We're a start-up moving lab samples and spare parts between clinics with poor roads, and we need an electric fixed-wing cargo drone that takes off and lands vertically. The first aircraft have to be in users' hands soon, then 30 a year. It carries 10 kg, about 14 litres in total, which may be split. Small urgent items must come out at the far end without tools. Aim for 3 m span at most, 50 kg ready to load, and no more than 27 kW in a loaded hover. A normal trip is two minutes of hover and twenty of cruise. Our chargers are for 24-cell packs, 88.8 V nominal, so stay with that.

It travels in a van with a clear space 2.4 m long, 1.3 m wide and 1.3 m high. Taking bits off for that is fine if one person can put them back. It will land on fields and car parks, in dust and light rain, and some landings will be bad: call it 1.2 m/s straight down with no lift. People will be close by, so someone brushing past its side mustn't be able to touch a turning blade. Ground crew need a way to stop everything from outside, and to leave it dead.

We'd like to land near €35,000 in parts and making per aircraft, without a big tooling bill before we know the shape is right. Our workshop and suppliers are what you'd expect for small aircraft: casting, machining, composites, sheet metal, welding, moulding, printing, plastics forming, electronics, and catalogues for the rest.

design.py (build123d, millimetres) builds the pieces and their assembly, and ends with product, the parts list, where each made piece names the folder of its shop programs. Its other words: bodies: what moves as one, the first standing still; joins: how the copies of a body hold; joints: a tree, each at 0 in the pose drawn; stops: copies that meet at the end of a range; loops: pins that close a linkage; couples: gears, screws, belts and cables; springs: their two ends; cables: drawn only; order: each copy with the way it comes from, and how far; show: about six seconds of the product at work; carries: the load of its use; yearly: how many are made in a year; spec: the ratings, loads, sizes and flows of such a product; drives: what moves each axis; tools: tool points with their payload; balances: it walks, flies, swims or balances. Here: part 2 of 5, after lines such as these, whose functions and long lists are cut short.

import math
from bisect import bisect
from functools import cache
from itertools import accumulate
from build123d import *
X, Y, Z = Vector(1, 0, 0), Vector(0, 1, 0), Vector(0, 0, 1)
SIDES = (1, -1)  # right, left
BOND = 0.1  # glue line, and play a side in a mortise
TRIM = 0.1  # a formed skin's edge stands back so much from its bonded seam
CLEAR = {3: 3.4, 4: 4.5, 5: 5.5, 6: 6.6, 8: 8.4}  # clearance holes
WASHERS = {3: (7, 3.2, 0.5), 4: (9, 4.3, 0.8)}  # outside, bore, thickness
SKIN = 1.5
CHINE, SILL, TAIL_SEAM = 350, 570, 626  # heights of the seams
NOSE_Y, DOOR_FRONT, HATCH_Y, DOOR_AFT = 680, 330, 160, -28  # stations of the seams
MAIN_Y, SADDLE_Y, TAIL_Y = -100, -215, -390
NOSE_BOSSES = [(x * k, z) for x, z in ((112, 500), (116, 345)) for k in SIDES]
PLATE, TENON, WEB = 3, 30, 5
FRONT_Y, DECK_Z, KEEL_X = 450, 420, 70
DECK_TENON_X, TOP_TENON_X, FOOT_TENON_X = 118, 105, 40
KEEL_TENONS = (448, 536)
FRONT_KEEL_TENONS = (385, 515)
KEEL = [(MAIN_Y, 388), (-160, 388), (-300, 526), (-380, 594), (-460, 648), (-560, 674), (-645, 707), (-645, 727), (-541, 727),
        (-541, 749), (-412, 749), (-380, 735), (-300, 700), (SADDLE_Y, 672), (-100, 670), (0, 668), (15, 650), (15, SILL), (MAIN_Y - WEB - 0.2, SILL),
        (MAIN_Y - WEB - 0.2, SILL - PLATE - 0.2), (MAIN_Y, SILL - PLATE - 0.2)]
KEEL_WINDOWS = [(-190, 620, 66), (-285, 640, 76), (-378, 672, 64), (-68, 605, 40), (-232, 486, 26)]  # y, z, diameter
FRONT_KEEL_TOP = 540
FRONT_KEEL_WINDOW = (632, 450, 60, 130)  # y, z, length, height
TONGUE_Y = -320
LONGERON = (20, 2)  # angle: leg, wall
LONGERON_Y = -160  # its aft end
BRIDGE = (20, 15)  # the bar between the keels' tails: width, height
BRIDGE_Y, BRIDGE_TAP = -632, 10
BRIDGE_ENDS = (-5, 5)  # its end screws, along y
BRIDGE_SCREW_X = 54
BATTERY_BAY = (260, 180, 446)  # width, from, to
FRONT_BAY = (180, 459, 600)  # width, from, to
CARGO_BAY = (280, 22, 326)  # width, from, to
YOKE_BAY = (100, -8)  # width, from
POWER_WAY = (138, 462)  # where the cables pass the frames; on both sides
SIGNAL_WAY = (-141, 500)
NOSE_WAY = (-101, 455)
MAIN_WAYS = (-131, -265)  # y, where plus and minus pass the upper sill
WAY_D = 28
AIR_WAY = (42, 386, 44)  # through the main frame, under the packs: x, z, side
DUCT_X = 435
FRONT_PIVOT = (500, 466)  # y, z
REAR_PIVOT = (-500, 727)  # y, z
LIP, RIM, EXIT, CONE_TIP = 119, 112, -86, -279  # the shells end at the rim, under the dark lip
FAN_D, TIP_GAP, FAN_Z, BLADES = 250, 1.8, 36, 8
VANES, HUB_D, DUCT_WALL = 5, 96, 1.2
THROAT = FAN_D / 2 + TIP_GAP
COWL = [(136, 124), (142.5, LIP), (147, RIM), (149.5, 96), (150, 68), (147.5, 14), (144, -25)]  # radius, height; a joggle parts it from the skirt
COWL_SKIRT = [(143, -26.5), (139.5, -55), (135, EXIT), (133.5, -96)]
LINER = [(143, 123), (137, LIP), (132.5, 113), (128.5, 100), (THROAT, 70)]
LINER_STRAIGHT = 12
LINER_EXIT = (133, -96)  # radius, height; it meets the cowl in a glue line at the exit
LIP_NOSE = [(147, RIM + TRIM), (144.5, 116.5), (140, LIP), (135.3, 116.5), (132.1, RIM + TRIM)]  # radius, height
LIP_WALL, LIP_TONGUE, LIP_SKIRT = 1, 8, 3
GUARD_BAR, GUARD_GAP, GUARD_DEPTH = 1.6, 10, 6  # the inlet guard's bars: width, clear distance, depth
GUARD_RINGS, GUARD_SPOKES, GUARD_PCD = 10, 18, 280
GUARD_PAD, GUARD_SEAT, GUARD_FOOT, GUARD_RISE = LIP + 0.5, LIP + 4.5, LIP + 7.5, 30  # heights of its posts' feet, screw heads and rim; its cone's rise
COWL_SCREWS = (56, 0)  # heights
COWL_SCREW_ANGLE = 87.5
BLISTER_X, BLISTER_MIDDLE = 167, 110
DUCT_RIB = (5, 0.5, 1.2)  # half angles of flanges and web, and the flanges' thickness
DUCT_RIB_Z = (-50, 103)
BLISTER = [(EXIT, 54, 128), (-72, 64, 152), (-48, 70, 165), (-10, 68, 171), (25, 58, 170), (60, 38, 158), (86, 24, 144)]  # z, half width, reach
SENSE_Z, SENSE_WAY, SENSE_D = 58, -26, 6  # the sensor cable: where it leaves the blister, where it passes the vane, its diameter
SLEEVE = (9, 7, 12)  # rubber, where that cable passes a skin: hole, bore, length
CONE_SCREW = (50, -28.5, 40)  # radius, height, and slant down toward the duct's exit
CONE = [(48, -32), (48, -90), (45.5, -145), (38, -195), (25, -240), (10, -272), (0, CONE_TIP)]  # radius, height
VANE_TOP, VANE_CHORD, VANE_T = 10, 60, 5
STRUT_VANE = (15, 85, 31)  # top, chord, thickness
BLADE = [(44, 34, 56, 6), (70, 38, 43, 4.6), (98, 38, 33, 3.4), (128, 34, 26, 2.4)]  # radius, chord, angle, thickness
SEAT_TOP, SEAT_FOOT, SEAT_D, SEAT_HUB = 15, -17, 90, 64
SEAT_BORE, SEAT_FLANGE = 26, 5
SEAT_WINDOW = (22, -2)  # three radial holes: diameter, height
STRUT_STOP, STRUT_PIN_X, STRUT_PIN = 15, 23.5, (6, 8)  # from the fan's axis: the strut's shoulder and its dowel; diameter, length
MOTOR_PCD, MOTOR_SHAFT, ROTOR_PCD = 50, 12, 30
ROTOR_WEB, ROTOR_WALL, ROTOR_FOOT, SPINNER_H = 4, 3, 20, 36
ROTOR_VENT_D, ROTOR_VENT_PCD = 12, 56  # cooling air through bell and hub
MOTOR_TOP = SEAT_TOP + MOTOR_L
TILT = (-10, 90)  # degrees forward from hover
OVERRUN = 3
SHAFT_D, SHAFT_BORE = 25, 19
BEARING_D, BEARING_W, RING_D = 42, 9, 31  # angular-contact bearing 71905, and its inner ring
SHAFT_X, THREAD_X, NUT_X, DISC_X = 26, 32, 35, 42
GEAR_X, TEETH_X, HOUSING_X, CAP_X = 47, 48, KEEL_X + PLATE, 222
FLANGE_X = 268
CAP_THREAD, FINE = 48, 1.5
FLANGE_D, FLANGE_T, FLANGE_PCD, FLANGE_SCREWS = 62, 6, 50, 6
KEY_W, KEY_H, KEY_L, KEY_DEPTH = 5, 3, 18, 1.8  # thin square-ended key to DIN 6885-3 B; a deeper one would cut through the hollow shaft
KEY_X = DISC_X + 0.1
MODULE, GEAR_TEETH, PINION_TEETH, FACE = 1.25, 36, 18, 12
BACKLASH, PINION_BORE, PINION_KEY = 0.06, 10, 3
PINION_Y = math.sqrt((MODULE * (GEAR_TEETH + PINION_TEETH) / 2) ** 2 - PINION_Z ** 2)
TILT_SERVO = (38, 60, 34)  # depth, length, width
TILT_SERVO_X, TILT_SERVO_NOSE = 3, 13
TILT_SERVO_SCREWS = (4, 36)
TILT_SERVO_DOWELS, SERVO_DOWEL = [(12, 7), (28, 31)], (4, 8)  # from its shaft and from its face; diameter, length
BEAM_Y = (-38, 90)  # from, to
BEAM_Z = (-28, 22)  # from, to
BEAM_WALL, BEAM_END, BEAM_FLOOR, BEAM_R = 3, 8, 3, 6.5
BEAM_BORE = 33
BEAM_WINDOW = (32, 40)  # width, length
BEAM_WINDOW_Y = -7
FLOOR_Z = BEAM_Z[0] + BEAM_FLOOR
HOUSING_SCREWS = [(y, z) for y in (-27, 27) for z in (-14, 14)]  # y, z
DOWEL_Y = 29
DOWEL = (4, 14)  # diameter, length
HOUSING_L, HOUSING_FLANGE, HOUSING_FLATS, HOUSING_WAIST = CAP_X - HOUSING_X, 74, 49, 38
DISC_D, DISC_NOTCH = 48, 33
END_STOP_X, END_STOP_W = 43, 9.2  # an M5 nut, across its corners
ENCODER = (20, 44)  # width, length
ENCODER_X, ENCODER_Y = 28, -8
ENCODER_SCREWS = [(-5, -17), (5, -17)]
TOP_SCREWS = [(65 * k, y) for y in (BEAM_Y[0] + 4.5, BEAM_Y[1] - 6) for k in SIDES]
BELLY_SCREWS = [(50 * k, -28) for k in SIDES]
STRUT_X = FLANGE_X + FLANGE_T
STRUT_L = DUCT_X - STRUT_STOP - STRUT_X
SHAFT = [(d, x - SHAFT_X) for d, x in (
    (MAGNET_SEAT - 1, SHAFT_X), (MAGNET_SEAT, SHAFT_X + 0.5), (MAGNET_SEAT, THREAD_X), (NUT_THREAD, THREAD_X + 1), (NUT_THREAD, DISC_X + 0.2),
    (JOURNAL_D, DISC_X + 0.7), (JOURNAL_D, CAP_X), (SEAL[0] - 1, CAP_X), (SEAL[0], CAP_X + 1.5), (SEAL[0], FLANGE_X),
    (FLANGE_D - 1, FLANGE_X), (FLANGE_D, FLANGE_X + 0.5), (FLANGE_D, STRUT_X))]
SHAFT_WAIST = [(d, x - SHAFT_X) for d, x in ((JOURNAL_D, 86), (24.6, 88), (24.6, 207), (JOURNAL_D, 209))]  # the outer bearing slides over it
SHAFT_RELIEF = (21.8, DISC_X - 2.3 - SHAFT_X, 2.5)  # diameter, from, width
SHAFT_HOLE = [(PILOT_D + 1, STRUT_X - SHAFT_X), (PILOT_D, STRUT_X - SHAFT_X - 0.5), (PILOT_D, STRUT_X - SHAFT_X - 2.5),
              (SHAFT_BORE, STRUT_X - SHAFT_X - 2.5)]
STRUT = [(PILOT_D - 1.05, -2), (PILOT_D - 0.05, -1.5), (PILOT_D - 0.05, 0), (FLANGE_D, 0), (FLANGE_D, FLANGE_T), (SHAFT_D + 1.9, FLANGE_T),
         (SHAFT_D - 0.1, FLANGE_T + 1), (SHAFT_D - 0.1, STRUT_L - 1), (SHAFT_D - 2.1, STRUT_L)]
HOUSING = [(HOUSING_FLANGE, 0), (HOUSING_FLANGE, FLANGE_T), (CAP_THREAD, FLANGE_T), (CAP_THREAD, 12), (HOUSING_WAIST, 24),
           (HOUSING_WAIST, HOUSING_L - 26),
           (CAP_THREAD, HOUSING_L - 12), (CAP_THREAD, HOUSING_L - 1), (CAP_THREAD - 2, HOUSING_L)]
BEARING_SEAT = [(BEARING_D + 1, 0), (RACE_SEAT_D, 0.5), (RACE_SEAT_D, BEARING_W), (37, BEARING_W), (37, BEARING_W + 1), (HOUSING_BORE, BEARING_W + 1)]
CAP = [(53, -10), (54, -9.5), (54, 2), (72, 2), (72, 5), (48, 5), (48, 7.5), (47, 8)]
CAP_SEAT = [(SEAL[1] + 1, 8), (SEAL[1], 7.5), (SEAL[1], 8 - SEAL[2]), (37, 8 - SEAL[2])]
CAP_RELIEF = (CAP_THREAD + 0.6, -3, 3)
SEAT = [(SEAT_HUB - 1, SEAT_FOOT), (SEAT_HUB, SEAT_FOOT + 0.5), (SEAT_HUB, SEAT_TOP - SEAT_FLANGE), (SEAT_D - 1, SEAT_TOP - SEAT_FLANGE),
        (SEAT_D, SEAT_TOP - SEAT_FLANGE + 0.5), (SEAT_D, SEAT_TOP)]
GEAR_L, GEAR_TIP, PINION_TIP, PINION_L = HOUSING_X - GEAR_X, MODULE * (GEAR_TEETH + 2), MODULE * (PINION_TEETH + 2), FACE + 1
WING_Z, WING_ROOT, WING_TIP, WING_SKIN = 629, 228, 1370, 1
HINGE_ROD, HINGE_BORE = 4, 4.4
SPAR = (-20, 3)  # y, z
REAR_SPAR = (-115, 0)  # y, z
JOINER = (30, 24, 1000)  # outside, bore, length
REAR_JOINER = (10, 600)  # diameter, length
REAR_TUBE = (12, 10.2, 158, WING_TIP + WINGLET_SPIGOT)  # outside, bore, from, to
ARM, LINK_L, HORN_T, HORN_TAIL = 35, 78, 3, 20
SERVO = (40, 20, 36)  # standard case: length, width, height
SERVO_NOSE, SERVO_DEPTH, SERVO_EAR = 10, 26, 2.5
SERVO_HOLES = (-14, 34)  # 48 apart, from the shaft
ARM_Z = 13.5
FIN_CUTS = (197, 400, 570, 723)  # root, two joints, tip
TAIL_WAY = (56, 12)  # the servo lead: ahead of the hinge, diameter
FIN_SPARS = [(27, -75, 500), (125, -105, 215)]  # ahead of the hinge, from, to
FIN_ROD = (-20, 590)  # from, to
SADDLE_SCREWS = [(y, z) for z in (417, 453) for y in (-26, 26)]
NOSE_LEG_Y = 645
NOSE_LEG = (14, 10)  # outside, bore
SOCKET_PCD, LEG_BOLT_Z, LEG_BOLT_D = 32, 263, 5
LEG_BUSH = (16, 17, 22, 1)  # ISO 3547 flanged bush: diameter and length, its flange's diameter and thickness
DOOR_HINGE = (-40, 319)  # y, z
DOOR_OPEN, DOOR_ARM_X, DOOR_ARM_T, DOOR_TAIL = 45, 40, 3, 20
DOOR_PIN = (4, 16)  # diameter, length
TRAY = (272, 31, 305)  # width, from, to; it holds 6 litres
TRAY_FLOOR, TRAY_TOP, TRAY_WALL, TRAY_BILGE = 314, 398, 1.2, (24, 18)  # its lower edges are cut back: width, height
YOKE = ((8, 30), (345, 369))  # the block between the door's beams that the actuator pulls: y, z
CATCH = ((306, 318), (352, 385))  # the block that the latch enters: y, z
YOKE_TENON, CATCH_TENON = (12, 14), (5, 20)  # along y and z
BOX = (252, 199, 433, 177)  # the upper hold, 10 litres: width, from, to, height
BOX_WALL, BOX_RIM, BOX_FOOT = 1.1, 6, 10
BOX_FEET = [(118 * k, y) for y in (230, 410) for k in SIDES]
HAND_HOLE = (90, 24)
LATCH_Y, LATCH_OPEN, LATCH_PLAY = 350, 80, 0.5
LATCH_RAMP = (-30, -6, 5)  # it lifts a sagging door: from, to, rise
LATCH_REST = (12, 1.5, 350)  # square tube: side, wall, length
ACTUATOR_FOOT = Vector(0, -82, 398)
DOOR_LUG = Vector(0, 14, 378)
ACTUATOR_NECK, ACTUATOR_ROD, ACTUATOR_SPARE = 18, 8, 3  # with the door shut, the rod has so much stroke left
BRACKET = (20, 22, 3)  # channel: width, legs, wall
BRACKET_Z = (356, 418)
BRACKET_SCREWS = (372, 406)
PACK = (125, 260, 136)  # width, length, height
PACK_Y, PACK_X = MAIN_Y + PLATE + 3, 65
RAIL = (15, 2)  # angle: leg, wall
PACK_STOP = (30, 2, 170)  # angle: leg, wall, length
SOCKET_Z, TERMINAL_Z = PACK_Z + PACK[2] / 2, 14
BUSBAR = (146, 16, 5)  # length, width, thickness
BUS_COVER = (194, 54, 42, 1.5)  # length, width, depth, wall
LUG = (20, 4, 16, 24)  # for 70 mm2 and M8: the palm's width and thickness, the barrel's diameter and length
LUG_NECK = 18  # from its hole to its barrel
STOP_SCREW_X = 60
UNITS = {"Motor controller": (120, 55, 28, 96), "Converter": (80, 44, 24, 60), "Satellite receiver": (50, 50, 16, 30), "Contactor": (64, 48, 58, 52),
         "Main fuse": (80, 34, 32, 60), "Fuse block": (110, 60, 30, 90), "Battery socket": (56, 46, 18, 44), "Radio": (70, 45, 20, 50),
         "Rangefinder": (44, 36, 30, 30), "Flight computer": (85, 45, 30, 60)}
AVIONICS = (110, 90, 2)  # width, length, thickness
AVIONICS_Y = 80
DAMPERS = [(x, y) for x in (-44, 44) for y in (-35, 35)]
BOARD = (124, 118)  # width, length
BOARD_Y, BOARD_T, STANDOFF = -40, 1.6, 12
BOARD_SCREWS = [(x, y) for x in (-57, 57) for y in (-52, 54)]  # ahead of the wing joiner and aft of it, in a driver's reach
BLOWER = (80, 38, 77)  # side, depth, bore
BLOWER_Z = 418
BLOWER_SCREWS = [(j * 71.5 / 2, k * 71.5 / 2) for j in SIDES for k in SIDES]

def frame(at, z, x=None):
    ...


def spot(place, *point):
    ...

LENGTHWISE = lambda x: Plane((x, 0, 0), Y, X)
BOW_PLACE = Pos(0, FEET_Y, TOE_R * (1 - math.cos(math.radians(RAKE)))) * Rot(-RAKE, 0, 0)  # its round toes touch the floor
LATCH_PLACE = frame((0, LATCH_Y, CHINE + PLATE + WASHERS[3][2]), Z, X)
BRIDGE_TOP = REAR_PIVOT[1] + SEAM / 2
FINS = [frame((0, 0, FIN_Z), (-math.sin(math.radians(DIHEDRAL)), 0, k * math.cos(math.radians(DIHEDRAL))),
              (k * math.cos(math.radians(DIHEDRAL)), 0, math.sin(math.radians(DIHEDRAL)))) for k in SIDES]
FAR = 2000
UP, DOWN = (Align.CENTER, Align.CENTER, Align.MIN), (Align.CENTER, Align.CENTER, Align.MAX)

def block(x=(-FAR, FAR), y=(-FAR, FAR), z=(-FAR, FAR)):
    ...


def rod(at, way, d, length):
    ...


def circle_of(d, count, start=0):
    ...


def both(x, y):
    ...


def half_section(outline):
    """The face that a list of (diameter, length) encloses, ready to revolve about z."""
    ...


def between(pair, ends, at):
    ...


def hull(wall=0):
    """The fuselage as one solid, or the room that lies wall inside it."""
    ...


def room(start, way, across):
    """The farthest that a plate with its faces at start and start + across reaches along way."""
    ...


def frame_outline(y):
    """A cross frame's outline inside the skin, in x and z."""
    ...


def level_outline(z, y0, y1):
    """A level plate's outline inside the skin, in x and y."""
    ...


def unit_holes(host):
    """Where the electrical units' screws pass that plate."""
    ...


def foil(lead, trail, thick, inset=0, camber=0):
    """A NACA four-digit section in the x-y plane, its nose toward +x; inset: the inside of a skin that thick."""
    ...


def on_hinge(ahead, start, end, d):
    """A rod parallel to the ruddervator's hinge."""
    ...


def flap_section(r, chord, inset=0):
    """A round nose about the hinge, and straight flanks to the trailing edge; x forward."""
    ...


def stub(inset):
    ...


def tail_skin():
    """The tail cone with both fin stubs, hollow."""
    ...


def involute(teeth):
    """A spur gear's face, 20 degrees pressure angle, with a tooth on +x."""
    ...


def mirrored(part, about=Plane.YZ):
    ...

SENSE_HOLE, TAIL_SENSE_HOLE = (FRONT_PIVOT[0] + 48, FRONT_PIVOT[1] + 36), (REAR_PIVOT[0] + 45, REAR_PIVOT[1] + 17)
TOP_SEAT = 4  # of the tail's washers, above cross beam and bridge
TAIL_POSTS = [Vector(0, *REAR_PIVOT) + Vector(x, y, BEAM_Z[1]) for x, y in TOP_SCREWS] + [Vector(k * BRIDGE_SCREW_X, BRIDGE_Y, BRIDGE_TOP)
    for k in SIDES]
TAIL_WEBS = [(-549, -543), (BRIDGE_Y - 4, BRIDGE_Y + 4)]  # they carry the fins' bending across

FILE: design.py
def make_tail_top():
    with BuildPart() as top:
        add(tail_skin() & block(z=(BRIDGE_TOP, FAR)))
        for web in TAIL_WEBS:
            for inside in (hull(SKIN / 2), *(place * (stub(SKIN / 2) & block(x=(0, FIN_CUTS[0] - 1))) for place in FINS)):
                add(inside & block(y=web, z=(BRIDGE_TOP, FAR)))
        add(Compound([rod(p, Z, 15, 40) for p in TAIL_POSTS]) & hull(SKIN / 2))
        add([place * (on_hinge(ahead, start - 2, 0, REAR_TUBE[0] + 5) & block(x=(0, FIN_CUTS[0] - 1))) for place in FINS
             for ahead, start, _ in FIN_SPARS])
        add([place * on_hinge(ahead, start, 0, REAR_TUBE[0] + 0.3) for place in FINS for ahead, start, _ in FIN_SPARS], mode=Mode.SUBTRACT)
        add([place * hole for place in FINS for hole in (on_hinge(0, FIN_ROD[0], 10, HINGE_ROD + 0.2), on_hinge(TAIL_WAY[0], -95, 0, TAIL_WAY[1]))],
            mode=Mode.SUBTRACT)
        add([hole for p in TAIL_POSTS for hole in (rod(p, Z, CLEAR[4], 40), rod(p + Z * TOP_SEAT, Z, WASHERS[4][0] + 0.6, 40))], mode=Mode.SUBTRACT)
        add([rod((k * 95, *TAIL_SENSE_HOLE), X * k, SLEEVE[0], 40) for k in SIDES], mode=Mode.SUBTRACT)  # sensor cables
    return top.part


# ======== Cargo door

DOOR_PLACE = Pos(0, *DOOR_HINGE)
LUG_T, DOOR_PLAY, KNUCKLE = 7, 0.4, 12


def make_hinge_fairing():
    """The belly's aft lip: it carries the door's hinge lugs, and the stops that its tails meet."""
    reach = DOOR_ARM_T / 2 + DOOR_PLAY
    stop = DOOR_PLACE * Rot(-DOOR_OPEN, 0, 0)
    with BuildPart() as lip:
        add(hull() & block(y=(MAIN_Y, DOOR_AFT), z=(0, CHINE)))
        add(hull(SKIN) & block(y=(MAIN_Y + SKIN, 0)), mode=Mode.SUBTRACT)
        add(Compound([block((k * DOOR_ARM_X - reach - LUG_T, k * DOOR_ARM_X + reach + LUG_T), (DOOR_HINGE[0] - DOOR_TAIL - 8, DOOR_AFT - 3),
                            (0, CHINE)) for k in SIDES]) & hull(SKIN / 2))
        for k in SIDES:
            slot = (k * DOOR_ARM_X - reach, k * DOOR_ARM_X + reach)
            add([stop * block(slot, (-DOOR_TAIL - 3, 40), (-14, KNUCKLE / 2)), DOOR_PLACE * block(slot, (-KNUCKLE / 2 - 1, 40), (-8, 12))],
                mode=Mode.SUBTRACT)
            add(DOOR_PLACE * block(slot, (-DOOR_TAIL - 3, 0), (0, KNUCKLE / 2 + 1)), mode=Mode.SUBTRACT)
            add(DOOR_PLACE * rod((k * DOOR_ARM_X - 13, 0, 0), X, DOOR_PIN[0] + 0.05, 26), mode=Mode.SUBTRACT)
    return lip.part


def middle(ends):
    return sum(ends) / 2


def make_door_beam():
    """Hinge arm, backbone and post for the catch in one plate; x forward, y up."""
    (y, z), r, ((aft, back), (_, high)), ((front, nose), (_, top)) = DOOR_HINGE, KNUCKLE / 2, YOKE, CATCH
    belly = lambda at: TRAY_FLOOR - room((DOOR_ARM_X - DOOR_ARM_T / 2, at, TRAY_FLOOR), -Z, X * DOOR_ARM_T)
    keel = [(at, belly(at)) for at in (between((DOOR_AFT + 8, nose), (0, 10), k) for k in range(11))]
    with BuildPart() as beam:
        with BuildSketch():
            with BuildLine():
                Spline(*keel)
                Polyline(keel[-1], (nose, top), (front, top), (front, TRAY_FLOOR), (back, TRAY_FLOOR), (back, high), (aft, high), (aft, high - 13),
                         (DOOR_AFT + 6, z + r), (y - DOOR_TAIL, z + r), (y - DOOR_TAIL, z + 2), (y - 3, z - r + 0.5),
                         (keel[0][0], z - r + 0.5), keel[0])
            make_face()
            with Locations(DOOR_HINGE):
                Circle(DOOR_PIN[0] / 2 + 0.02, mode=Mode.SUBTRACT)
            for (ys, zs), (length, height) in ((YOKE, YOKE_TENON), (CATCH, CATCH_TENON)):
                with Locations((middle(ys), middle(zs))):
                    Rectangle(length + 2 * BOND, height + 2 * BOND, mode=Mode.SUBTRACT)
            for at in range(front - 20, back + 100, -30):
                with Locations((at, (TRAY_FLOOR + belly(at)) / 2)):
                    Circle(round(TRAY_FLOOR - belly(at)) / 2 - 7, mode=Mode.SUBTRACT)
        extrude(amount=DOOR_ARM_T)
    return beam.part


def door_block(sizes, tenon):
    """It lies between the door's beams, with a tenon through each."""
    ys, zs = sizes
    with BuildPart() as part:
        with Locations((0, middle(ys), middle(zs))):
            Box(2 * DOOR_ARM_X - DOOR_ARM_T, ys[1] - ys[0], zs[1] - zs[0])
            Box(2 * DOOR_ARM_X + DOOR_ARM_T, *tenon)
    return part.part


def make_door_yoke():
    (aft, front), (_, high) = YOKE
    with BuildPart() as yoke:
        add(door_block(YOKE, YOKE_TENON))
        with BuildSketch(Plane.YZ):  # the actuator's clevis
            Polygon((aft, high), (front, high), (front, high + 4), (DOOR_LUG.Y + 6, DOOR_LUG.Z + 7), (aft, DOOR_LUG.Z + 7), align=None)
            with Locations((DOOR_LUG.Y, DOOR_LUG.Z)):
                Circle(2.05, mode=Mode.SUBTRACT)
        extrude(amount=BRACKET[0] / 2, both=True)
        add(block((-ACTUATOR_ROD / 2 - 0.3, ACTUATOR_ROD / 2 + 0.3), z=(high + 1, FAR)), mode=Mode.SUBTRACT)
    return yoke.part


def make_door_catch():
    start, end, rise = LATCH_RAMP
    seat = LATCH_PLACE.position.Z + ARM_Z + HORN_T / 2 + LATCH_PLAY
    with BuildPart() as catch:
        add(door_block(CATCH, CATCH_TENON))
        with BuildSketch(Plane.XZ):  # the latch's window, with its ramp
            Polygon((start, seat - 9), (12, seat - 9), (12, seat), (end, seat), (start, seat + rise), align=None)
        extrude(amount=-FAR, mode=Mode.SUBTRACT)
    return catch.part


def make_cargo_tray():
    """It rests on the door's beams between yoke and catch, and lifts out when the door is down."""
    width, aft, front = TRAY

    def section(wall):
        half, (cut, high) = width / 2 - wall, TRAY_BILGE
        right = [(half - cut + wall / 2, TRAY_FLOOR + wall), (half, TRAY_FLOOR + high + wall / 2), (half, TRAY_TOP + wall)]
        return Face(Wire.make_polygon([(x, aft + wall, z) for x, z in right + [(-x, z) for x, z in right[::-1]]]))
    with BuildPart() as tray:
        extrude(section(0), front - aft, dir=Y)
        extrude(section(TRAY_WALL), front - aft - 2 * TRAY_WALL, dir=Y, mode=Mode.SUBTRACT)
        with BuildSketch(Plane.XY.offset(TRAY_TOP)):  # rim
            with Locations((0, middle((aft, front)))):
                Rectangle(width, front - aft)
                RectangleRounded(width - 2 * BOX_RIM, front - aft - 2 * BOX_RIM, BOX_RIM, mode=Mode.SUBTRACT)
        extrude(amount=-2)
        with BuildSketch(Plane.XY.offset(TRAY_FLOOR)):  # two runners that straddle the beams
            with Locations(both(DOOR_ARM_X + DOOR_ARM_T / 2 + 1.5, middle((aft, front)))):
                Rectangle(2, front - aft)
        extrude(amount=-6)
        with BuildSketch(Plane.YZ):  # hand holes, which also take a strap
            with Locations((middle((aft, front)), TRAY_TOP - HAND_HOLE[1])):
                SlotOverall(*HAND_HOLE)
        extrude(amount=width, both=True, mode=Mode.SUBTRACT)
    return tray.part


def make_cargo_box():
    """It stands on the deck ahead of the packs, located by four feet, and lifts out through the battery hatch."""
    width, aft, front, high = BOX
    floor = Plane((0, middle((aft, front)), DECK_Z + PLATE))
    with BuildPart() as box:
        with BuildSketch(floor):
            RectangleRounded(width, front - aft, 8)
        extrude(amount=high)
        for lift, inset, depth in ((1.5, BOX_WALL, high - 3.5), (high - 2, BOX_RIM, 2)):
            with BuildSketch(floor.offset(lift)):
                RectangleRounded(width - 2 * inset, front - aft - 2 * inset, 8 - BOX_WALL)
            extrude(amount=depth, mode=Mode.SUBTRACT)
        with Locations([(x, y, DECK_Z + PLATE) for x, y in BOX_FEET]):
            Cone(BOX_FOOT / 2 - 0.6, BOX_FOOT / 2, PLATE, align=DOWN)
        with BuildSketch(Plane.XZ):
            with Locations((0, DECK_Z + PLATE + high - HAND_HOLE[1])):
                SlotOverall(*HAND_HOLE)
        extrude(amount=-FAR, mode=Mode.SUBTRACT)
    return box.part


# ======== Frame plates, each in its own plane

MORTISE = (TENON + 2 * BOND, PLATE + 2 * BOND)


def make_upper_sill():
    with BuildPart() as sill:
        with BuildSketch():
            add(level_outline(SILL - PLATE, MAIN_Y - WEB, NOSE_Y - PLATE))
            with Locations((0, (TONGUE_Y + MAIN_Y) / 2)):
                Rectangle(2 * (KEEL_X - BOND), MAIN_Y - TONGUE_Y)
            with Locations((0, NOSE_Y - PLATE)):
                Rectangle(TENON, 2 * PLATE)
            for width, aft, front in (BATTERY_BAY, FRONT_BAY):
                with Locations((0, (aft + front) / 2)):
                    RectangleRounded(width, front - aft, 5, mode=Mode.SUBTRACT)
            with Locations(both(TOP_TENON_X, MAIN_Y + PLATE / 2) + both(TOP_TENON_X + 15, FRONT_Y + PLATE / 2)):
                Rectangle(*MORTISE, mode=Mode.SUBTRACT)
            with Locations(unit_holes("Upper sill") + [(x, AVIONICS_Y + y) for x, y in DAMPERS]):
                Circle(CLEAR[4] / 2, mode=Mode.SUBTRACT)
            with Locations([(x, BOARD_Y + y) for x, y in BOARD_SCREWS]):
                Circle(CLEAR[3] / 2, mode=Mode.SUBTRACT)
            with Locations([*((0, y) for y in MAIN_WAYS), *both(SIGNAL_WAY[0], 30)]):  # cable ways
                Circle(WAY_D / 2, mode=Mode.SUBTRACT)
            with Locations((0, AVIONICS_Y)):
                RectangleRounded(66, 110, 12, mode=Mode.SUBTRACT)
            with Locations((0, BOARD_Y)):
                RectangleRounded(92, 90, 12, mode=Mode.SUBTRACT)
            with Locations(both(104, 38) + both(104, 152)):
                RectangleRounded(34, 36, 12, mode=Mode.SUBTRACT)
            with Locations((0, NOSE_LEG_Y)):  # for the bush that steadies the nose leg's upper end
                Circle(LEG_BUSH[0] / 2 + BOND, mode=Mode.SUBTRACT)
        extrude(amount=PLATE)
    return sill.part


def make_lower_sill():
    width, aft, front = CARGO_BAY
    with BuildPart() as sill:
        with BuildSketch():
            add(level_outline(CHINE, MAIN_Y - WEB, NOSE_Y - PLATE))
            with Locations(both(FOOT_TENON_X, NOSE_Y - PLATE)):
                Rectangle(TENON, 2 * PLATE)
            with Locations((0, (aft + front) / 2)):
                RectangleRounded(width, front - aft, 6, mode=Mode.SUBTRACT)
            with Locations((0, YOKE_BAY[1] + 30)):
                RectangleRounded(YOKE_BAY[0], 60, 4, mode=Mode.SUBTRACT)
            with Locations((0, YOKE_BAY[1])):  # the door's actuator dips in here
                RectangleRounded(36, 90, 8, mode=Mode.SUBTRACT)
            with Locations(both(78, -18)):
                RectangleRounded(36, 52, 14, mode=Mode.SUBTRACT)
            with Locations(both(FOOT_TENON_X, MAIN_Y + PLATE / 2) + both(DECK_TENON_X, FRONT_Y + PLATE / 2)):
                Rectangle(*MORTISE, mode=Mode.SUBTRACT)
            with Locations((SERVO[0] / 2 - SERVO_NOSE, LATCH_Y)):
                Rectangle(SERVO[0] + 0.6, SERVO[1] + 0.6, mode=Mode.SUBTRACT)
            with Locations([(x, LATCH_Y) for x in SERVO_HOLES]):
                Circle(CLEAR[3] / 2, mode=Mode.SUBTRACT)
            with Locations([(x, NOSE_LEG_Y + y) for x, y in circle_of(SOCKET_PCD, 4, 45)]):
                Circle(CLEAR[5] / 2, mode=Mode.SUBTRACT)
            with Locations((0, NOSE_LEG_Y)):
                Circle(NOSE_LEG[0] / 2 + 0.5, mode=Mode.SUBTRACT)
            with Locations((0, 405)):
                RectangleRounded(240, 56, 20, mode=Mode.SUBTRACT)
            with Locations((0, 530)):
                RectangleRounded(100, 120, 20, mode=Mode.SUBTRACT)
            with Locations(both(110, 530)):
                RectangleRounded(44, 120, 20, mode=Mode.SUBTRACT)
        extrude(amount=PLATE)
    return sill.part


STOP_SCREW_Y, RAIL_L = PACK_Y + PACK[1] + PACK_STOP[0] - 8, PACK[1] - 2
STOP_HOLES = [(STOP_SCREW_Y - PACK_Y - PACK[1], 0, k * STOP_SCREW_X) for k in SIDES]
BRACKET_PIN = ACTUATOR_FOOT - Vector(BRACKET[0] / 2, MAIN_Y + PLATE, 0)


def make_deck():
    with BuildPart() as deck:
        with BuildSketch():
            add(level_outline(DECK_Z, MAIN_Y + PLATE, FRONT_Y))
            with Locations(both(DECK_TENON_X, MAIN_Y + PLATE) + both(DECK_TENON_X, FRONT_Y)):
                Rectangle(TENON, 2 * PLATE)
            with Locations([p for y in (-22, 96, 262, 380) for p in both(PACK_X, y)]):
                RectangleRounded(84, 96, 20, mode=Mode.SUBTRACT)
            with Locations([p for y in (150, 262, 380) for p in both(154, y)]):
                SlotOverall(90, 28, rotation=90, mode=Mode.SUBTRACT)
            with Locations(both(STOP_SCREW_X, STOP_SCREW_Y)):
                Circle(CLEAR[5] / 2, mode=Mode.SUBTRACT)
            with Locations(BOX_FEET):
                Circle(BOX_FOOT / 2 + 0.3, mode=Mode.SUBTRACT)
        extrude(amount=PLATE)
    return deck.part


def cross_frame(y, top_x, foot_x, keel_tenons):
    """What both frames between the sills share: outline, tenons, mortises and cable ways."""
    with BuildSketch() as plate:
        add(frame_outline(y))
        with Locations((0, (CHINE + SILL) / 2)):
            Rectangle(FAR, SILL - CHINE - 2 * PLATE, mode=Mode.INTERSECT)
        with Locations(both(top_x, SILL - PLATE) + both(foot_x, CHINE + PLATE)):
            Rectangle(TENON, 2 * PLATE)
        with Locations(both(DECK_TENON_X, DECK_Z + PLATE / 2)):
            Rectangle(*MORTISE, mode=Mode.SUBTRACT)
        with Locations([p for z in keel_tenons for p in both(KEEL_X + PLATE / 2, z)]):
            Rectangle(*MORTISE[::-1], mode=Mode.SUBTRACT)
        with Locations(both(*SIGNAL_WAY)):
            Circle(WAY_D / 2, mode=Mode.SUBTRACT)
    return plate.sketch


def make_main_frame():
    with BuildPart() as main:
        with BuildSketch():
            add(cross_frame(MAIN_Y, TOP_TENON_X, FOOT_TENON_X, KEEL_TENONS))
            with Locations(both(PACK_X, SOCKET_Z)):
                RectangleRounded(20, 36, 3, mode=Mode.SUBTRACT)
            with Locations(unit_holes("Main frame") + [(0, z) for z in BRACKET_SCREWS]):
                Circle(CLEAR[4] / 2, mode=Mode.SUBTRACT)
            with Locations(both(HOUSING_X + LONGERON[0] / 2, DECK_Z - LONGERON[0] / 2)):
                Rectangle(LONGERON[0] + 0.6, LONGERON[0] + 0.6, mode=Mode.SUBTRACT)
            with Locations(both(*POWER_WAY)):
                Circle(WAY_D / 2, mode=Mode.SUBTRACT)
            with Locations(both(*AIR_WAY[:2])):
                RectangleRounded(AIR_WAY[2], AIR_WAY[2], 10, mode=Mode.SUBTRACT)
            with Locations((0, 442), (0, 540)):
                SlotOverall(110, 28, mode=Mode.SUBTRACT)
            with Locations(both(108, 494)):
                SlotOverall(96, 18, rotation=90, mode=Mode.SUBTRACT)
        extrude(amount=PLATE)
    return main.part


def make_front_frame():
    with BuildPart() as front:
        with BuildSketch():
            add(cross_frame(FRONT_Y, TOP_TENON_X + 15, DECK_TENON_X, FRONT_KEEL_TENONS))
            with Locations((0, (CHINE + SILL) / 2)):
                RectangleRounded(110, 170, 20, mode=Mode.SUBTRACT)
            with Locations(both(103, 490)):
                SlotOverall(96, 32, rotation=90, mode=Mode.SUBTRACT)
            with Locations(both(121, 388)):
                SlotOverall(80, 36, mode=Mode.SUBTRACT)
        extrude(amount=PLATE)
    return front.part


def make_nose_frame():
    with BuildPart() as nose:
        with BuildSketch():
            add(frame_outline(NOSE_Y - PLATE))
            with Locations((0, SILL + 50)):
                Rectangle(FAR, 100, mode=Mode.SUBTRACT)
            with Locations((0, SILL - PLATE / 2), *both(FOOT_TENON_X, CHINE + PLATE / 2)):
                Rectangle(*MORTISE, mode=Mode.SUBTRACT)
            with Locations([p for z in FRONT_KEEL_TENONS for p in both(KEEL_X + PLATE / 2, z)]):
                Rectangle(*MORTISE[::-1], mode=Mode.SUBTRACT)
            with Locations((0, BLOWER_Z)):
                Circle(BLOWER[2] / 2, mode=Mode.SUBTRACT)
            with Locations(NOSE_WAY):
                Circle(WAY_D / 2, mode=Mode.SUBTRACT)
            with Locations(unit_holes("Nose frame") + [(x, BLOWER_Z + z) for x, z in BLOWER_SCREWS]):
                Circle(CLEAR[4] / 2, mode=Mode.SUBTRACT)
            with Locations(NOSE_BOSSES):
                Circle(2, mode=Mode.SUBTRACT)
        extrude(amount=PLATE)
    return nose.part


def pivot_holes(pivot):
    with BuildSketch() as holes:
        with Locations(pivot):
            Circle(BEAM_BORE / 2)
            with Locations(HOUSING_SCREWS):
                Circle(CLEAR[5] / 2)
            with Locations(both(DOWEL_Y, 0)):
                Circle(CLEAR[4] / 2)
    return holes.sketch


def make_keel():
    """It ties wing joiners, leg bow, rear cross beam and tail to the main frame."""
    with BuildPart() as keel:
        with BuildSketch():
            Polygon(*KEEL[::-1], align=None)
            with Locations([(MAIN_Y, z) for z in KEEL_TENONS]):
                Rectangle(2 * PLATE, TENON)
            add(pivot_holes(REAR_PIVOT), mode=Mode.SUBTRACT)
            for y, z, d in [*KEEL_WINDOWS, (SPAR[0], WING_Z + SPAR[1], JOINER[0] + 2 * BOND),
                            (REAR_SPAR[0], WING_Z + REAR_SPAR[1], REAR_JOINER[0] + 2 * BOND)]:
                with Locations((y, z)):
                    Circle(d / 2, mode=Mode.SUBTRACT)
            with Locations(unit_holes("Keel") + [(BRIDGE_Y + y, BRIDGE_TOP - BRIDGE[1] / 2) for y in BRIDGE_ENDS]):
                Circle(CLEAR[4] / 2, mode=Mode.SUBTRACT)
            with Locations([(p.Y, p.Z) for p in (spot(BOW_PLACE, 0, y, z) for y, z in SADDLE_SCREWS)]):
                Circle(CLEAR[6] / 2, mode=Mode.SUBTRACT)
            with Locations((MAIN_Y, SOCKET_Z)):  # the busbars pass here in their cover
                RectangleRounded(2 * BUS_COVER[2] + 3, BUS_COVER[1] + 3, 3, mode=Mode.SUBTRACT)
        extrude(amount=PLATE)
    return keel.part

def make_front_keel():
    aft, front = FRONT_Y + PLATE, NOSE_Y - PLATE
    with BuildPart() as keel:
        with BuildSketch():
            with Locations(((aft + front) / 2, (CHINE + PLATE + FRONT_KEEL_TOP) / 2)):
                Rectangle(front - aft, FRONT_KEEL_TOP - CHINE - PLATE)
            with Locations([(y, z) for y in (aft, front) for z in FRONT_KEEL_TENONS]):
                Rectangle(2 * PLATE, TENON)
            add(pivot_holes(FRONT_PIVOT), mode=Mode.SUBTRACT)
            with Locations(FRONT_KEEL_WINDOW[:2]):
                RectangleRounded(*FRONT_KEEL_WINDOW[2:], 20, mode=Mode.SUBTRACT)
            with Locations(unit_holes("Front keel")):
                Circle(CLEAR[4] / 2, mode=Mode.SUBTRACT)
        extrude(amount=PLATE)
    return keel.part


def angle_bar(leg, wall, length):
    with BuildPart() as bar:
        with BuildSketch():
            Polygon((0, 0), (leg, 0), (leg, wall), (wall, wall), (wall, leg), (0, leg), align=None)
        extrude(amount=length / 2, both=True)
    return bar.part


LONGERON_L = FRONT_Y - LONGERON_Y
LONGERON_PLACES = [frame((k * HOUSING_X, FRONT_Y - LONGERON_L / 2, DECK_Z), k * Y, k * X) for k in SIDES]
LONGERON_HOLES = {side: [spot(place.inverse(), *spot(BOW_PLACE, side * HOUSING_X, *SADDLE_SCREWS[1]))]
                  for side, place in zip(SIDES, LONGERON_PLACES)}


def longeron(side):
    """Bonded under the deck and to a keel, it carries the lower chord's load through the main frame."""
    with BuildPart() as bar:
        add(angle_bar(*LONGERON, LONGERON_L))
        add([rod(at, X, CLEAR[6], LONGERON[1]) for at in LONGERON_HOLES[side]], mode=Mode.SUBTRACT)
    return bar.part


def make_right_longeron():
    return longeron(1)


def make_left_longeron():
    return longeron(-1)


BRIDGE_HOLES = [*(((k * KEEL_X, y, 0), -k * X, BRIDGE_TAP) for k in SIDES for y in BRIDGE_ENDS),
                *(((k * BRIDGE_SCREW_X, 0, BRIDGE[1] / 2), -Z, BRIDGE_TAP) for k in SIDES)]  # where, which way, depth


def make_tail_bridge():
    with BuildPart() as bridge:
        Box(2 * KEEL_X, *BRIDGE)
        add([rod(at, way, 4, depth) for at, way, depth in BRIDGE_HOLES], mode=Mode.SUBTRACT)
    return bridge.part


def make_latch_rest():
    """The latch's arm bears on it when the door hangs on the latch."""
    side, wall, length = LATCH_REST
    with BuildPart() as rest:
        with BuildSketch(Plane.YZ):
            Rectangle(side, side)
            Rectangle(side - 2 * wall, side - 2 * wall, mode=Mode.SUBTRACT)
        extrude(amount=length / 2, both=True)
    return rest.part


def make_actuator_bracket():
    """Its back lies on the main frame."""
    width, legs, wall = BRACKET
    with BuildPart() as bracket:
        add(block((-width / 2, width / 2), (0, legs), BRACKET_Z))
        add(block((wall - width / 2, width / 2 - wall), (wall, FAR)), mode=Mode.SUBTRACT)
        add([rod(BRACKET_PIN, X, 4.1, width), *(rod((0, 0, z), Y, CLEAR[4], wall) for z in BRACKET_SCREWS)], mode=Mode.SUBTRACT)
    return bracket.part


def make_battery_rail():
    return angle_bar(*RAIL, RAIL_L)


def make_battery_stop():
    with BuildPart() as stop:
        add(angle_bar(*PACK_STOP))
        add([rod(at, Y, CLEAR[5], PACK_STOP[1]) for at in STOP_HOLES], mode=Mode.SUBTRACT)
    return stop.part


def make_avionics_tray():
    with BuildPart() as tray:
        with BuildSketch():
            RectangleRounded(*AVIONICS[:2], 9)
            with Locations(DAMPERS + unit_holes("Avionics tray")):
                Circle(CLEAR[4] / 2, mode=Mode.SUBTRACT)
            RectangleRounded(40, 66, 8, mode=Mode.SUBTRACT)
        extrude(amount=AVIONICS[2])
    return tray.part


def make_busbar():
    with BuildPart() as bar:
        with BuildSketch():
            RectangleRounded(*BUSBAR[:2], 3)
            with Locations(both(PACK_X, 0)):
                Circle(CLEAR[6] / 2, mode=Mode.SUBTRACT)
            Circle(CLEAR[8] / 2, mode=Mode.SUBTRACT)
        extrude(amount=BUSBAR[2])
    return bar.part


def make_busbar_cover():
    """It shuts in sockets, busbars and lugs, with a wall between plus and minus; z aft from the main frame, y up."""
    length, width, depth, wall = BUS_COVER
    bars = UNITS["Battery socket"][2]
    with BuildPart() as cover:
        Box(length, width, depth, align=UP)
        fillet(cover.edges().filter_by(Axis.X).group_by(Axis.Z)[-1], wall)
        Box(length - 2 * wall, width - 2 * wall, depth - wall, align=UP, mode=Mode.SUBTRACT)
        add(block((-length / 2, length / 2), (-1, 1), (bars + 2, depth - wall)))
        add([block((-LUG[0] / 2 - 2, LUG[0] / 2 + 2), (TERMINAL_Z, FAR), (0, depth - wall)),
             rod((-LUG_NECK - 1, -TERMINAL_Z, 0), Z, LUG[2] + 4, FAR)], mode=Mode.SUBTRACT)
    return cover.part


def bare_board(size, screws):
    with BuildPart() as board:
        with BuildSketch():
            Rectangle(*size)
            with Locations(screws):
                Circle(1.6, mode=Mode.SUBTRACT)
        extrude(amount=BOARD_T)
    return board.part


def make_power_board():
    return bare_board(BOARD, BOARD_SCREWS)


def make_encoder_board():
    return bare_board(ENCODER, ENCODER_SCREWS)


# ======== Tilt joint; round pieces have z along the pivot, outboard, and the key on +x

GEAR_BORE, KEYWAY = SHAFT_D + 0.01, SHAFT_D / 2 + KEY_H - KEY_DEPTH + 0.2
BEAM_POCKET = (2 * (KEEL_X - BEAM_END), BEAM_Y[1] - BEAM_Y[0] - 2 * BEAM_WALL)
BEAM_MIDDLE = sum(BEAM_Y) / 2
SERVO_FOOT_HOLES = [(k * (TILT_SERVO_X + TILT_SERVO[0] / 2), PINION_Y + y) for k in SIDES for y in TILT_SERVO_SCREWS]
SERVO_DOWEL_HOLES = [(k * (TILT_SERVO_X + TILT_SERVO[0] - back), PINION_Y + y) for k in SIDES for y, back in TILT_SERVO_DOWELS]
ENCODER_HOLES = [(k * ENCODER_X + x, ENCODER_Y + y) for k in SIDES for x, y in ENCODER_SCREWS]
TOP_TAP = 10


def make_cross_beam():
    """An open case that joins the left and right bearing housings and holds both servos; origin on the pivot."""
    with BuildPart() as beam:
        with Locations((0, BEAM_MIDDLE, BEAM_Z[0])):
            Box(2 * KEEL_X, BEAM_Y[1] - BEAM_Y[0], BEAM_Z[1] - BEAM_Z[0], align=UP)
        with BuildSketch(Plane.XY.offset(FLOOR_Z)):
            with Locations((0, BEAM_MIDDLE)):
                RectangleRounded(*BEAM_POCKET, BEAM_R)
        extrude(amount=BEAM_Z[1] - FLOOR_Z, mode=Mode.SUBTRACT)
        with BuildSketch(Plane.XY.offset(BEAM_Z[0])):
            with Locations((0, BEAM_WINDOW_Y)):
                RectangleRounded(*BEAM_WINDOW, BEAM_R)
            with Locations(SERVO_FOOT_HOLES + BELLY_SCREWS):
                Circle(CLEAR[4] / 2)
            with Locations(both(END_STOP_X, 0)):
                Circle(CLEAR[5] / 2)
            with Locations(ENCODER_HOLES):
                Circle(1.5)
            with Locations(SERVO_DOWEL_HOLES):
                Circle(SERVO_DOWEL[0] / 2 - 0.01)
        extrude(amount=BEAM_FLOOR, mode=Mode.SUBTRACT)
        with BuildSketch(Plane.XY.offset(BEAM_Z[1])):
            with Locations(TOP_SCREWS):
                Circle(2)
        extrude(amount=-TOP_TAP, mode=Mode.SUBTRACT)
        for k in SIDES:
            end = Plane.YZ.offset(k * KEEL_X)
            with BuildSketch(end):
                Circle(BEAM_BORE / 2)
                with Locations(HOUSING_SCREWS):
                    Circle(2.5)
            extrude(amount=-k * (BEAM_END + BEAM_R), mode=Mode.SUBTRACT)
            with BuildSketch(end):
                with Locations(both(DOWEL_Y, 0)):
                    Circle(DOWEL[0] / 2 - 0.01)
            extrude(amount=-k * (BEAM_END + BEAM_R), mode=Mode.SUBTRACT)
    return beam.part


def make_bearing_housing():
    with BuildPart() as housing:
        revolve(half_section([*HOUSING, *[(d, HOUSING_L - z) for d, z in BEARING_SEAT], *BEARING_SEAT[::-1]]), Axis.Z)
        Box(HOUSING_FLANGE + 2, HOUSING_FLATS, HOUSING_L, align=UP, mode=Mode.INTERSECT)
        with BuildSketch():
            with Locations(HOUSING_SCREWS):
                Circle(CLEAR[5] / 2)
            with Locations(both(DOWEL_Y, 0)):
                Circle(DOWEL[0] / 2 + 0.01)
        extrude(amount=FLANGE_T, mode=Mode.SUBTRACT)
    return housing.part


SPANNER_HOLES = both(31, 0)


def make_seal_cap():
    relief, start, width = CAP_RELIEF
    with BuildPart() as cap:
        revolve(half_section([*CAP, *CAP_SEAT, (CAP_SEAT[-1][0], 0), (relief, 0), (relief, start), (CAP_THREAD, start), (CAP_THREAD, CAP[0][1])]),
                Axis.Z)
        with Locations(SPANNER_HOLES):
            Cylinder(2, 12, mode=Mode.SUBTRACT)
    return cap.part


def make_pivot_shaft():
    relief, start, width = SHAFT_RELIEF
    with BuildPart() as shaft:
        revolve(half_section([*sorted(SHAFT + SHAFT_WAIST, key=lambda p: p[1]), *SHAFT_HOLE, (SHAFT_BORE, 0)]), Axis.Z)
        revolve(half_section([(relief, start), (FLANGE_D, start), (FLANGE_D, start + width), (relief, start + width)]), Axis.Z, mode=Mode.SUBTRACT)
        with BuildSketch(Plane.YZ.offset(SHAFT_D / 2 - KEY_DEPTH)):
            with Locations((0, KEY_X + KEY_L / 2 - SHAFT_X)):
                SlotCenterToCenter(KEY_L, KEY_W, rotation=90)
        extrude(amount=KEY_H, mode=Mode.SUBTRACT)
        with Locations([(x, y, FLANGE_X - SHAFT_X) for x, y in circle_of(FLANGE_PCD, FLANGE_SCREWS)]):
            Cylinder(CLEAR[5] / 2, FLANGE_T, align=UP, mode=Mode.SUBTRACT)
    return shaft.part


def bore_outline(d, length, stock=0, lead=0.4):
    """Chamfered at both ends; stock is left on the diameter for grinding."""
    return [(d + 2 * lead, length), (d - stock, length - lead - stock / 2), (d - stock, lead + stock / 2), (d + 2 * lead, 0)]


def make_tilt_gear():
    with BuildPart() as gear:
        Cylinder(RING_D / 2, GEAR_L, align=UP)
        extrude(Pos(0, 0, TEETH_X - GEAR_X) * involute(GEAR_TEETH), FACE, dir=Z)
        revolve(half_section([(0, 0), (0, GEAR_L), *bore_outline(GEAR_BORE, GEAR_L)]), Axis.Z, mode=Mode.SUBTRACT)
        add(block((0, KEYWAY), (-KEY_W / 2, KEY_W / 2)), mode=Mode.SUBTRACT)
    return gear.part


PINION_KEYWAY = PINION_BORE / 2 + 1.4


def make_tilt_pinion():
    with BuildPart() as pinion:
        extrude(involute(PINION_TEETH), PINION_L, dir=Z)
        revolve(half_section([(0, 0), (0, PINION_L), *bore_outline(PINION_BORE, PINION_L)]), Axis.Z, mode=Mode.SUBTRACT)
        add(block((0, PINION_KEYWAY), (-PINION_KEY / 2, PINION_KEY / 2)), mode=Mode.SUBTRACT)
    return pinion.part


def make_stop_disc():
    """The flanks of its notch meet the end stop just beyond each end of travel."""
    swing = (TILT[1] - TILT[0]) / 2 + OVERRUN
    flank = [Vector(-DISC_D, END_STOP_W / 2).rotate(Axis.Z, -swing), Vector(0, END_STOP_W / 2).rotate(Axis.Z, -swing)]
    with BuildPart() as disc:
        with BuildSketch():
            Circle(DISC_D / 2)
            Polygon(flank[1], flank[0], (-2 * DISC_D, 0), *[(p.X, -p.Y) for p in flank], align=None, mode=Mode.SUBTRACT)
            Circle(DISC_NOTCH / 2)
            Circle(SHAFT_D / 2 + BOND, mode=Mode.SUBTRACT)
            Rectangle(KEYWAY + BOND, KEY_W + 2 * BOND, align=(Align.MIN, Align.CENTER), mode=Mode.SUBTRACT)
        extrude(amount=GEAR_X - DISC_X)
    return disc.part


# ======== Duct and fan; the pivot lies along -x

STRUT_PIN_WAYS = [-X.rotate(Axis.Z, k * sum(TILT) / 2) for k in SIDES]  # one of them points down in a right duct, the other in a left one
STRUT_PIN_Z = DUCT_X - STRUT_PIN_X - STRUT_X


def make_duct_strut():
    with BuildPart() as strut:
        revolve(half_section([*STRUT, (SHAFT_BORE, STRUT_L), (SHAFT_BORE, STRUT[0][1])]), Axis.Z)
        with Locations(circle_of(FLANGE_PCD, FLANGE_SCREWS)):
            Cylinder(2.5, FLANGE_T, align=UP, mode=Mode.SUBTRACT)
        add([rod((0, 0, STRUT_PIN_Z), way, STRUT_PIN[0] + 0.02, SHAFT_D) for way in STRUT_PIN_WAYS], mode=Mode.SUBTRACT)
    return strut.part


SEAT_WINDOW_WAYS = (X, Y, -Y)


def make_motor_seat():
    """The strut stops on a shoulder in it; a dowel clocks and retains it, and the glue only takes up the play."""
    with BuildPart() as seat:
        revolve(half_section([*SEAT, (SEAT_BORE, SEAT_TOP), (SEAT_BORE, SEAT_FOOT)]), Axis.Z)
        add([rod((-STRUT_STOP, 0, 0), -X, SHAFT_D, SEAT_D), rod((0, 0, 0), -X, SHAFT_BORE, SEAT_D)], mode=Mode.SUBTRACT)
        with Locations([(x, y, SEAT_FOOT) for x, y in circle_of(MOTOR_PCD, 4, 45)]):
            Cylinder(CLEAR[5] / 2, SEAT_TOP - SEAT_FOOT, align=UP, mode=Mode.SUBTRACT)
        add(rod((-STRUT_PIN_X, 0, SEAT_FOOT), Z, STRUT_PIN[0] - 0.02, -SEAT_FOOT), mode=Mode.SUBTRACT)
        add([rod(Z * SEAT_WINDOW[1] + way * 5, way, SEAT_WINDOW[0], SEAT_D) for way in SEAT_WINDOW_WAYS], mode=Mode.SUBTRACT)
    return seat.part


def spun(*runs):
    """A face in the x-z plane from runs of (radius, height): a spline through each run, lines between them."""
    runs = [[Vector(r, 0, z) for r, z in run] for run in runs]
    edges = [Edge.make_spline(run) if len(run) > 2 else Edge.make_line(*run) for run in runs if len(run) > 1]
    return Face(Wire(edges + [Edge.make_line(a[-1], b[0]) for a, b in zip(runs, runs[1:] + runs[:1]) if (a[-1] - b[0]).length > 1e-6]))


def beside_run(run, by):
    """The same run of (radius, height), top first, lying so much farther out."""
    curve = Edge.make_spline(run) if len(run) > 2 else Edge.make_line(*run)
    return [tuple(Vector(p) + Z.cross(curve.tangent_at(Vector(p))) * by)[:2] for p in run]


def closed_runs(*runs):
    """The face between the axis and the runs, drawn on past both ends for the forming plug."""
    (r0, top), (r1, foot) = runs[0][0], runs[-1][-1]
    return spun(*runs, [(r1, foot - 40), (0, foot - 40)], [(0, top + 40), (r0, top + 40)])


def cowl_face(wall):
    return closed_runs(beside_run(COWL, -wall), beside_run(COWL_SKIRT, -wall))


def passage_face(wall):
    return closed_runs(beside_run(LINER, wall)[:-1] + [(THROAT + wall, LINER[-1][1])],
                       [(THROAT + wall, LINER_STRAIGHT), (LINER_EXIT[0] + wall, LINER_EXIT[1])])


HALF_DUCT = {side: dict(x=(side * TRIM, side * FAR), z=(EXIT, RIM)) for side in SIDES}


@cache
def cowl_body(wall):
    """The barrel with the blister that hides the pivot's flanges."""
    with BuildPart() as body:
        revolve(cowl_face(wall), Axis.Z)
        add(Solid.make_loft([Pos(-BLISTER_MIDDLE, 0, z * (1 + wall / EXIT / 2)) * Wire.make_ellipse(reach - BLISTER_MIDDLE - wall, half - wall)
                             for z, half, reach in BLISTER])
            & block(x=(-BLISTER_X + wall, 0)))
    return body.part


@cache
def passage(wall):
    return Solid.revolve(passage_face(wall), 360, Axis.Z)


def cowl_seat(z, side):
    """A screw's place on the outboard cowl beside the seam, z outward."""
    curve = Edge.make_spline([(r, 0, h) for r, h in COWL])
    point = curve.intersect(Plane.XY.offset(z))[0].center()
    return Rot(0, 0, side * COWL_SCREW_ANGLE) * frame(point, curve.tangent_at(point).cross(Y), Y)


COWL_SEATS = [cowl_seat(z, side) for side in SIDES for z in COWL_SCREWS]
COWL_HOLES, LINER_HOLES = [(0, FLANGE_D + 2), (SENSE_Z, SLEEVE[0])], [(0, SHAFT_D), (SENSE_WAY, SENSE_D + 3)]  # height and diameter, along the pivot


def make_inboard_cowl():
    with BuildPart() as cowl:
        add(cowl_body(0) & block(**HALF_DUCT[-1]))
        add([cowl_body(DUCT_WALL), *(rod((0, 0, z), -X, d, FAR) for z, d in COWL_HOLES)], mode=Mode.SUBTRACT)
    return cowl.part


def make_outboard_cowl():
    with BuildPart() as cowl:
        add(cowl_body(0) & block(**HALF_DUCT[1]))
        add([cowl_body(DUCT_WALL), *(seat * rod((0, 0, -4), Z, 3.3, 6) for seat in COWL_SEATS)], mode=Mode.SUBTRACT)
    return cowl.part


def liner_half(side):
    with BuildPart() as liner:
        add(passage(DUCT_WALL) & block(**HALF_DUCT[side]))
        add([passage(0), *(rod((0, 0, z), -X, d, FAR) for z, d in LINER_HOLES)], mode=Mode.SUBTRACT)
    return liner.part


def make_inboard_liner():
    return liner_half(-1)


def make_outboard_liner():
    return liner_half(1)


GUARD_SCREWS = circle_of(GUARD_PCD, 6)


def make_inlet_guard():
    """A low cone of rings and spokes on six posts: it keeps fingers off the blades, and its slope stiffens it against a hand."""
    step, rim = GUARD_BAR + GUARD_GAP, GUARD_PCD / 2
    crown, top = rim - GUARD_RINGS * step, GUARD_FOOT + GUARD_RISE
    with BuildPart() as guard:
        with BuildSketch():
            for k in range(GUARD_RINGS):
                Circle(rim - k * step + GUARD_BAR / 2)
                Circle(rim - k * step - GUARD_BAR / 2, mode=Mode.SUBTRACT)
            Circle(crown + GUARD_BAR / 2)
            for k in range(GUARD_SPOKES // 2):
                Rectangle(2 * rim, GUARD_BAR, rotation=k * 360 / GUARD_SPOKES)
        extrude(amount=2 * LIP)
        revolve(half_section([(0, top), (2 * crown, top), (2 * rim + 2, GUARD_FOOT), (2 * rim + 2, GUARD_FOOT + GUARD_DEPTH),
                              (2 * crown, top + GUARD_DEPTH), (0, top + GUARD_DEPTH)]), Axis.Z, mode=Mode.INTERSECT)
        add([rod((x, y, GUARD_PAD), Z, 11, GUARD_FOOT + GUARD_DEPTH - GUARD_PAD) for x, y in GUARD_SCREWS])
        add([hole for x, y in GUARD_SCREWS for hole in (rod((x, y, GUARD_PAD), Z, 3.3, 10), rod((x, y, GUARD_SEAT), Z, 7, 20))],
            mode=Mode.SUBTRACT)
    return guard.part


def make_duct_lip():
    """The dark inlet rim: a round nose that closes the hollow wall, with a tongue in the cowl and a skirt round the liner."""
    def between_shells(wall, foot, top):
        return ((cowl_face(wall) - passage_face(wall)) & block(z=(foot, top))).face()
    skirt = 2 * (LIP_NOSE[-1][0] + DUCT_WALL + 0.3)
    with BuildPart() as lip:
        revolve(between_shells(DUCT_WALL + BOND, RIM - LIP_TONGUE, RIM + 1), Axis.Z)
        add([rod((0, 0, 0), Z, skirt, LIP), rod((0, 0, 0), Z, FAN_D + 30, RIM - LIP_SKIRT)], mode=Mode.SUBTRACT)
        revolve(spun(LIP_NOSE), Axis.Z)
        revolve(between_shells(DUCT_WALL + BOND + LIP_WALL, 0.8 * RIM, RIM + 4) - block(x=(-FAR, skirt / 2 + LIP_WALL)), Axis.Z, mode=Mode.SUBTRACT)
        add([rod((x, y, RIM - LIP_TONGUE), Z, 8, GUARD_PAD - RIM + LIP_TONGUE) for x, y in GUARD_SCREWS])  # bosses for the inlet guard
        add([rod((x, y, GUARD_PAD), -Z, 2.3, 13) for x, y in GUARD_SCREWS], mode=Mode.SUBTRACT)
    return lip.part


def make_duct_rib():
    """An I-section on the seams of cowl and liner, which straps the halves of both; it stands on +y."""
    def between_shells(wall, start, angle):
        face = (cowl_face(wall) - passage_face(wall + TRIM)) & block(z=DUCT_RIB_Z)
        return Solid.revolve(face.face().rotate(Axis.Z, 90 + start), angle, Axis.Z)
    half, web, flange = DUCT_RIB
    seats = [Rot(0, 0, turn) * seat for seat in COWL_SEATS[:2] for turn in (0, 180 - 2 * COWL_SCREW_ANGLE)]
    with BuildPart() as rib:
        add(between_shells(DUCT_WALL + BOND, -half, 2 * half))
        add([between_shells(DUCT_WALL + BOND + flange, start, half) for start in (web, -web - half)], mode=Mode.SUBTRACT)
        add([seat * rod((0, 0, -DUCT_WALL - 0.8), -Z, 8, 9) for seat in seats])
        add([seat * rod((0, 0, 0), -Z, 2.3, 12) for seat in seats], mode=Mode.SUBTRACT)
    return rib.part


RING_FOOT, CONE_SPIGOT = CONE[0][1], 10
CONE_SEATS = [Rot(0, 0, k * 90) * frame((CONE_SCREW[0], 0, CONE_SCREW[1]), X.rotate(Axis.Y, CONE_SCREW[2]), Y) for k in SIDES]


def make_stator():
    """Five vanes on a hub ring; the thick one sleeves the strut and the sensor cable."""
    top, chord, thick = STRUT_VANE
    section = Plane((-SEAT_D / 2 + 5, 0, 0), Z, X)
    with BuildPart() as stator:
        vane = Solid.extrude(section * Face(foil(VANE_TOP, VANE_TOP - VANE_CHORD, VANE_T)), -X * THROAT) & passage(-BOND)
        add([Rot(0, 0, 360 * k / VANES) * vane for k in range(1, VANES)])
        add(Solid.extrude(section * Pos(top - thick / 2, 0) * Face(flap_section(thick / 2, chord - thick / 2)), -X * THROAT) & passage(-BOND))
        extrude(section * Face(Wire.make_polygon([(-17, -10), (-17, 10), (-52, 2), (-52, -2)])), THROAT, dir=-X, mode=Mode.SUBTRACT)
        add([rod((0, 0, RING_FOOT + 0.5), -Z, HUB_D + 0.6, FAR), rod((0, 0, EXIT), Z, SEAT_D + 2, FAR)], mode=Mode.SUBTRACT)
        revolve(half_section([(SEAT_D + 0.3, SEAT_TOP + 0.5), (HUB_D, SEAT_TOP + 0.5), (HUB_D, RING_FOOT), (SEAT_D + 0.3, RING_FOOT)]), Axis.Z)
        add([seat * rod((0, 0, 0), -Z, 7, 6) - rod((0, 0, EXIT), Z, SEAT_D + 2, FAR) for seat in CONE_SEATS])
        add([rod((0, 0, 0), -X, SHAFT_D + 0.3, FAR), rod((0, 0, SENSE_WAY), -X, SENSE_D + 3, FAR),
             *(seat * rod((0, 0, 1), -Z, 3.3, 12) for seat in CONE_SEATS)], mode=Mode.SUBTRACT)
    return stator.part


def make_tail_cone():
    wall, spigot = 1.1, SEAT_D / 2 - 0.1
    inside = [(CONE[0][0] - wall, RING_FOOT - 8), *beside_run(CONE, -wall)[1:-1], (0, CONE_TIP + 2)]
    with BuildPart() as cone:
        revolve(spun([(spigot - 1.6, RING_FOOT + CONE_SPIGOT)], [(spigot - 0.6, RING_FOOT + CONE_SPIGOT)], [(spigot, RING_FOOT + CONE_SPIGOT - 1)],
                     [(spigot, RING_FOOT)], CONE,
                     inside[::-1], [(spigot - 1.6, RING_FOOT - 3)]), Axis.Z)
        add([seat * rod((0, 0, -3), -Z, 7, 11) & rod((0, 0, EXIT), Z, 2 * spigot - 0.4, FAR) for seat in CONE_SEATS])
        add([seat * rod((0, 0, 0), -Z, 2.3, 15) for seat in CONE_SEATS], mode=Mode.SUBTRACT)
        add([block((k * 30, k * HUB_D), (-7, 7), (RING_FOOT + 0.5, 0)) for k in SIDES], mode=Mode.SUBTRACT)  # way for the sensor cable
        add(rod((0, 0, CONE_TIP - 1), Z, 4, 10), mode=Mode.SUBTRACT)  # drain
    return cone.part


ROTOR_TOP, ROTOR_VENTS = MOTOR_TOP + ROTOR_WEB, circle_of(ROTOR_VENT_PCD, BLADES, 180 / BLADES)
SHAFT_END, SPINNER_SEAT = 10, 16  # above the rotor: the motor shaft's end, and the seat of the spinner's screw


@cache
def make_clockwise_rotor():
    """Seen from the inlet. It is sold balanced, as a match for the motor, and is centred by its H7 bore on the motor's shaft.
    Air from behind the blades enters under its skirt, passes the motor and leaves by the spinner."""
    sections = [LENGTHWISE(r) * Pos(0, FAN_Z) * Rot(0, 0, 180 - angle) * foil(chord / 2, -chord / 2, thick, camber=-0.6)
                for r, chord, angle, thick in BLADE]
    blade = Solid.make_loft(sections)
    with BuildPart() as rotor:
        add([Rot(0, 0, 360 * k / BLADES) * blade for k in range(BLADES)])
        with Locations((0, 0, ROTOR_FOOT)):
            Cylinder(HUB_D / 2, ROTOR_TOP - ROTOR_FOOT, align=UP)
        Cylinder(FAN_D / 2, 2 * ROTOR_TOP + 2, mode=Mode.INTERSECT)
        Cylinder(HUB_D / 2 - ROTOR_WALL, MOTOR_TOP, align=UP, mode=Mode.SUBTRACT)
        with BuildSketch(Plane.XY.offset(MOTOR_TOP)):
            Circle(MOTOR_SHAFT / 2 + 0.005)
            with Locations(circle_of(ROTOR_PCD, 4)):
                Circle(CLEAR[5] / 2)
            with Locations(ROTOR_VENTS):  # air for the motor
                Circle(ROTOR_VENT_D / 2)
        extrude(amount=ROTOR_WEB, mode=Mode.SUBTRACT)
    return rotor.part


def make_anticlockwise_rotor():
    return mirrored(make_clockwise_rotor(), Plane.XZ)


SPINNER_BORE, SPINNER_DEPTH = MOTOR_SHAFT + 0.02, SHAFT_END + 1
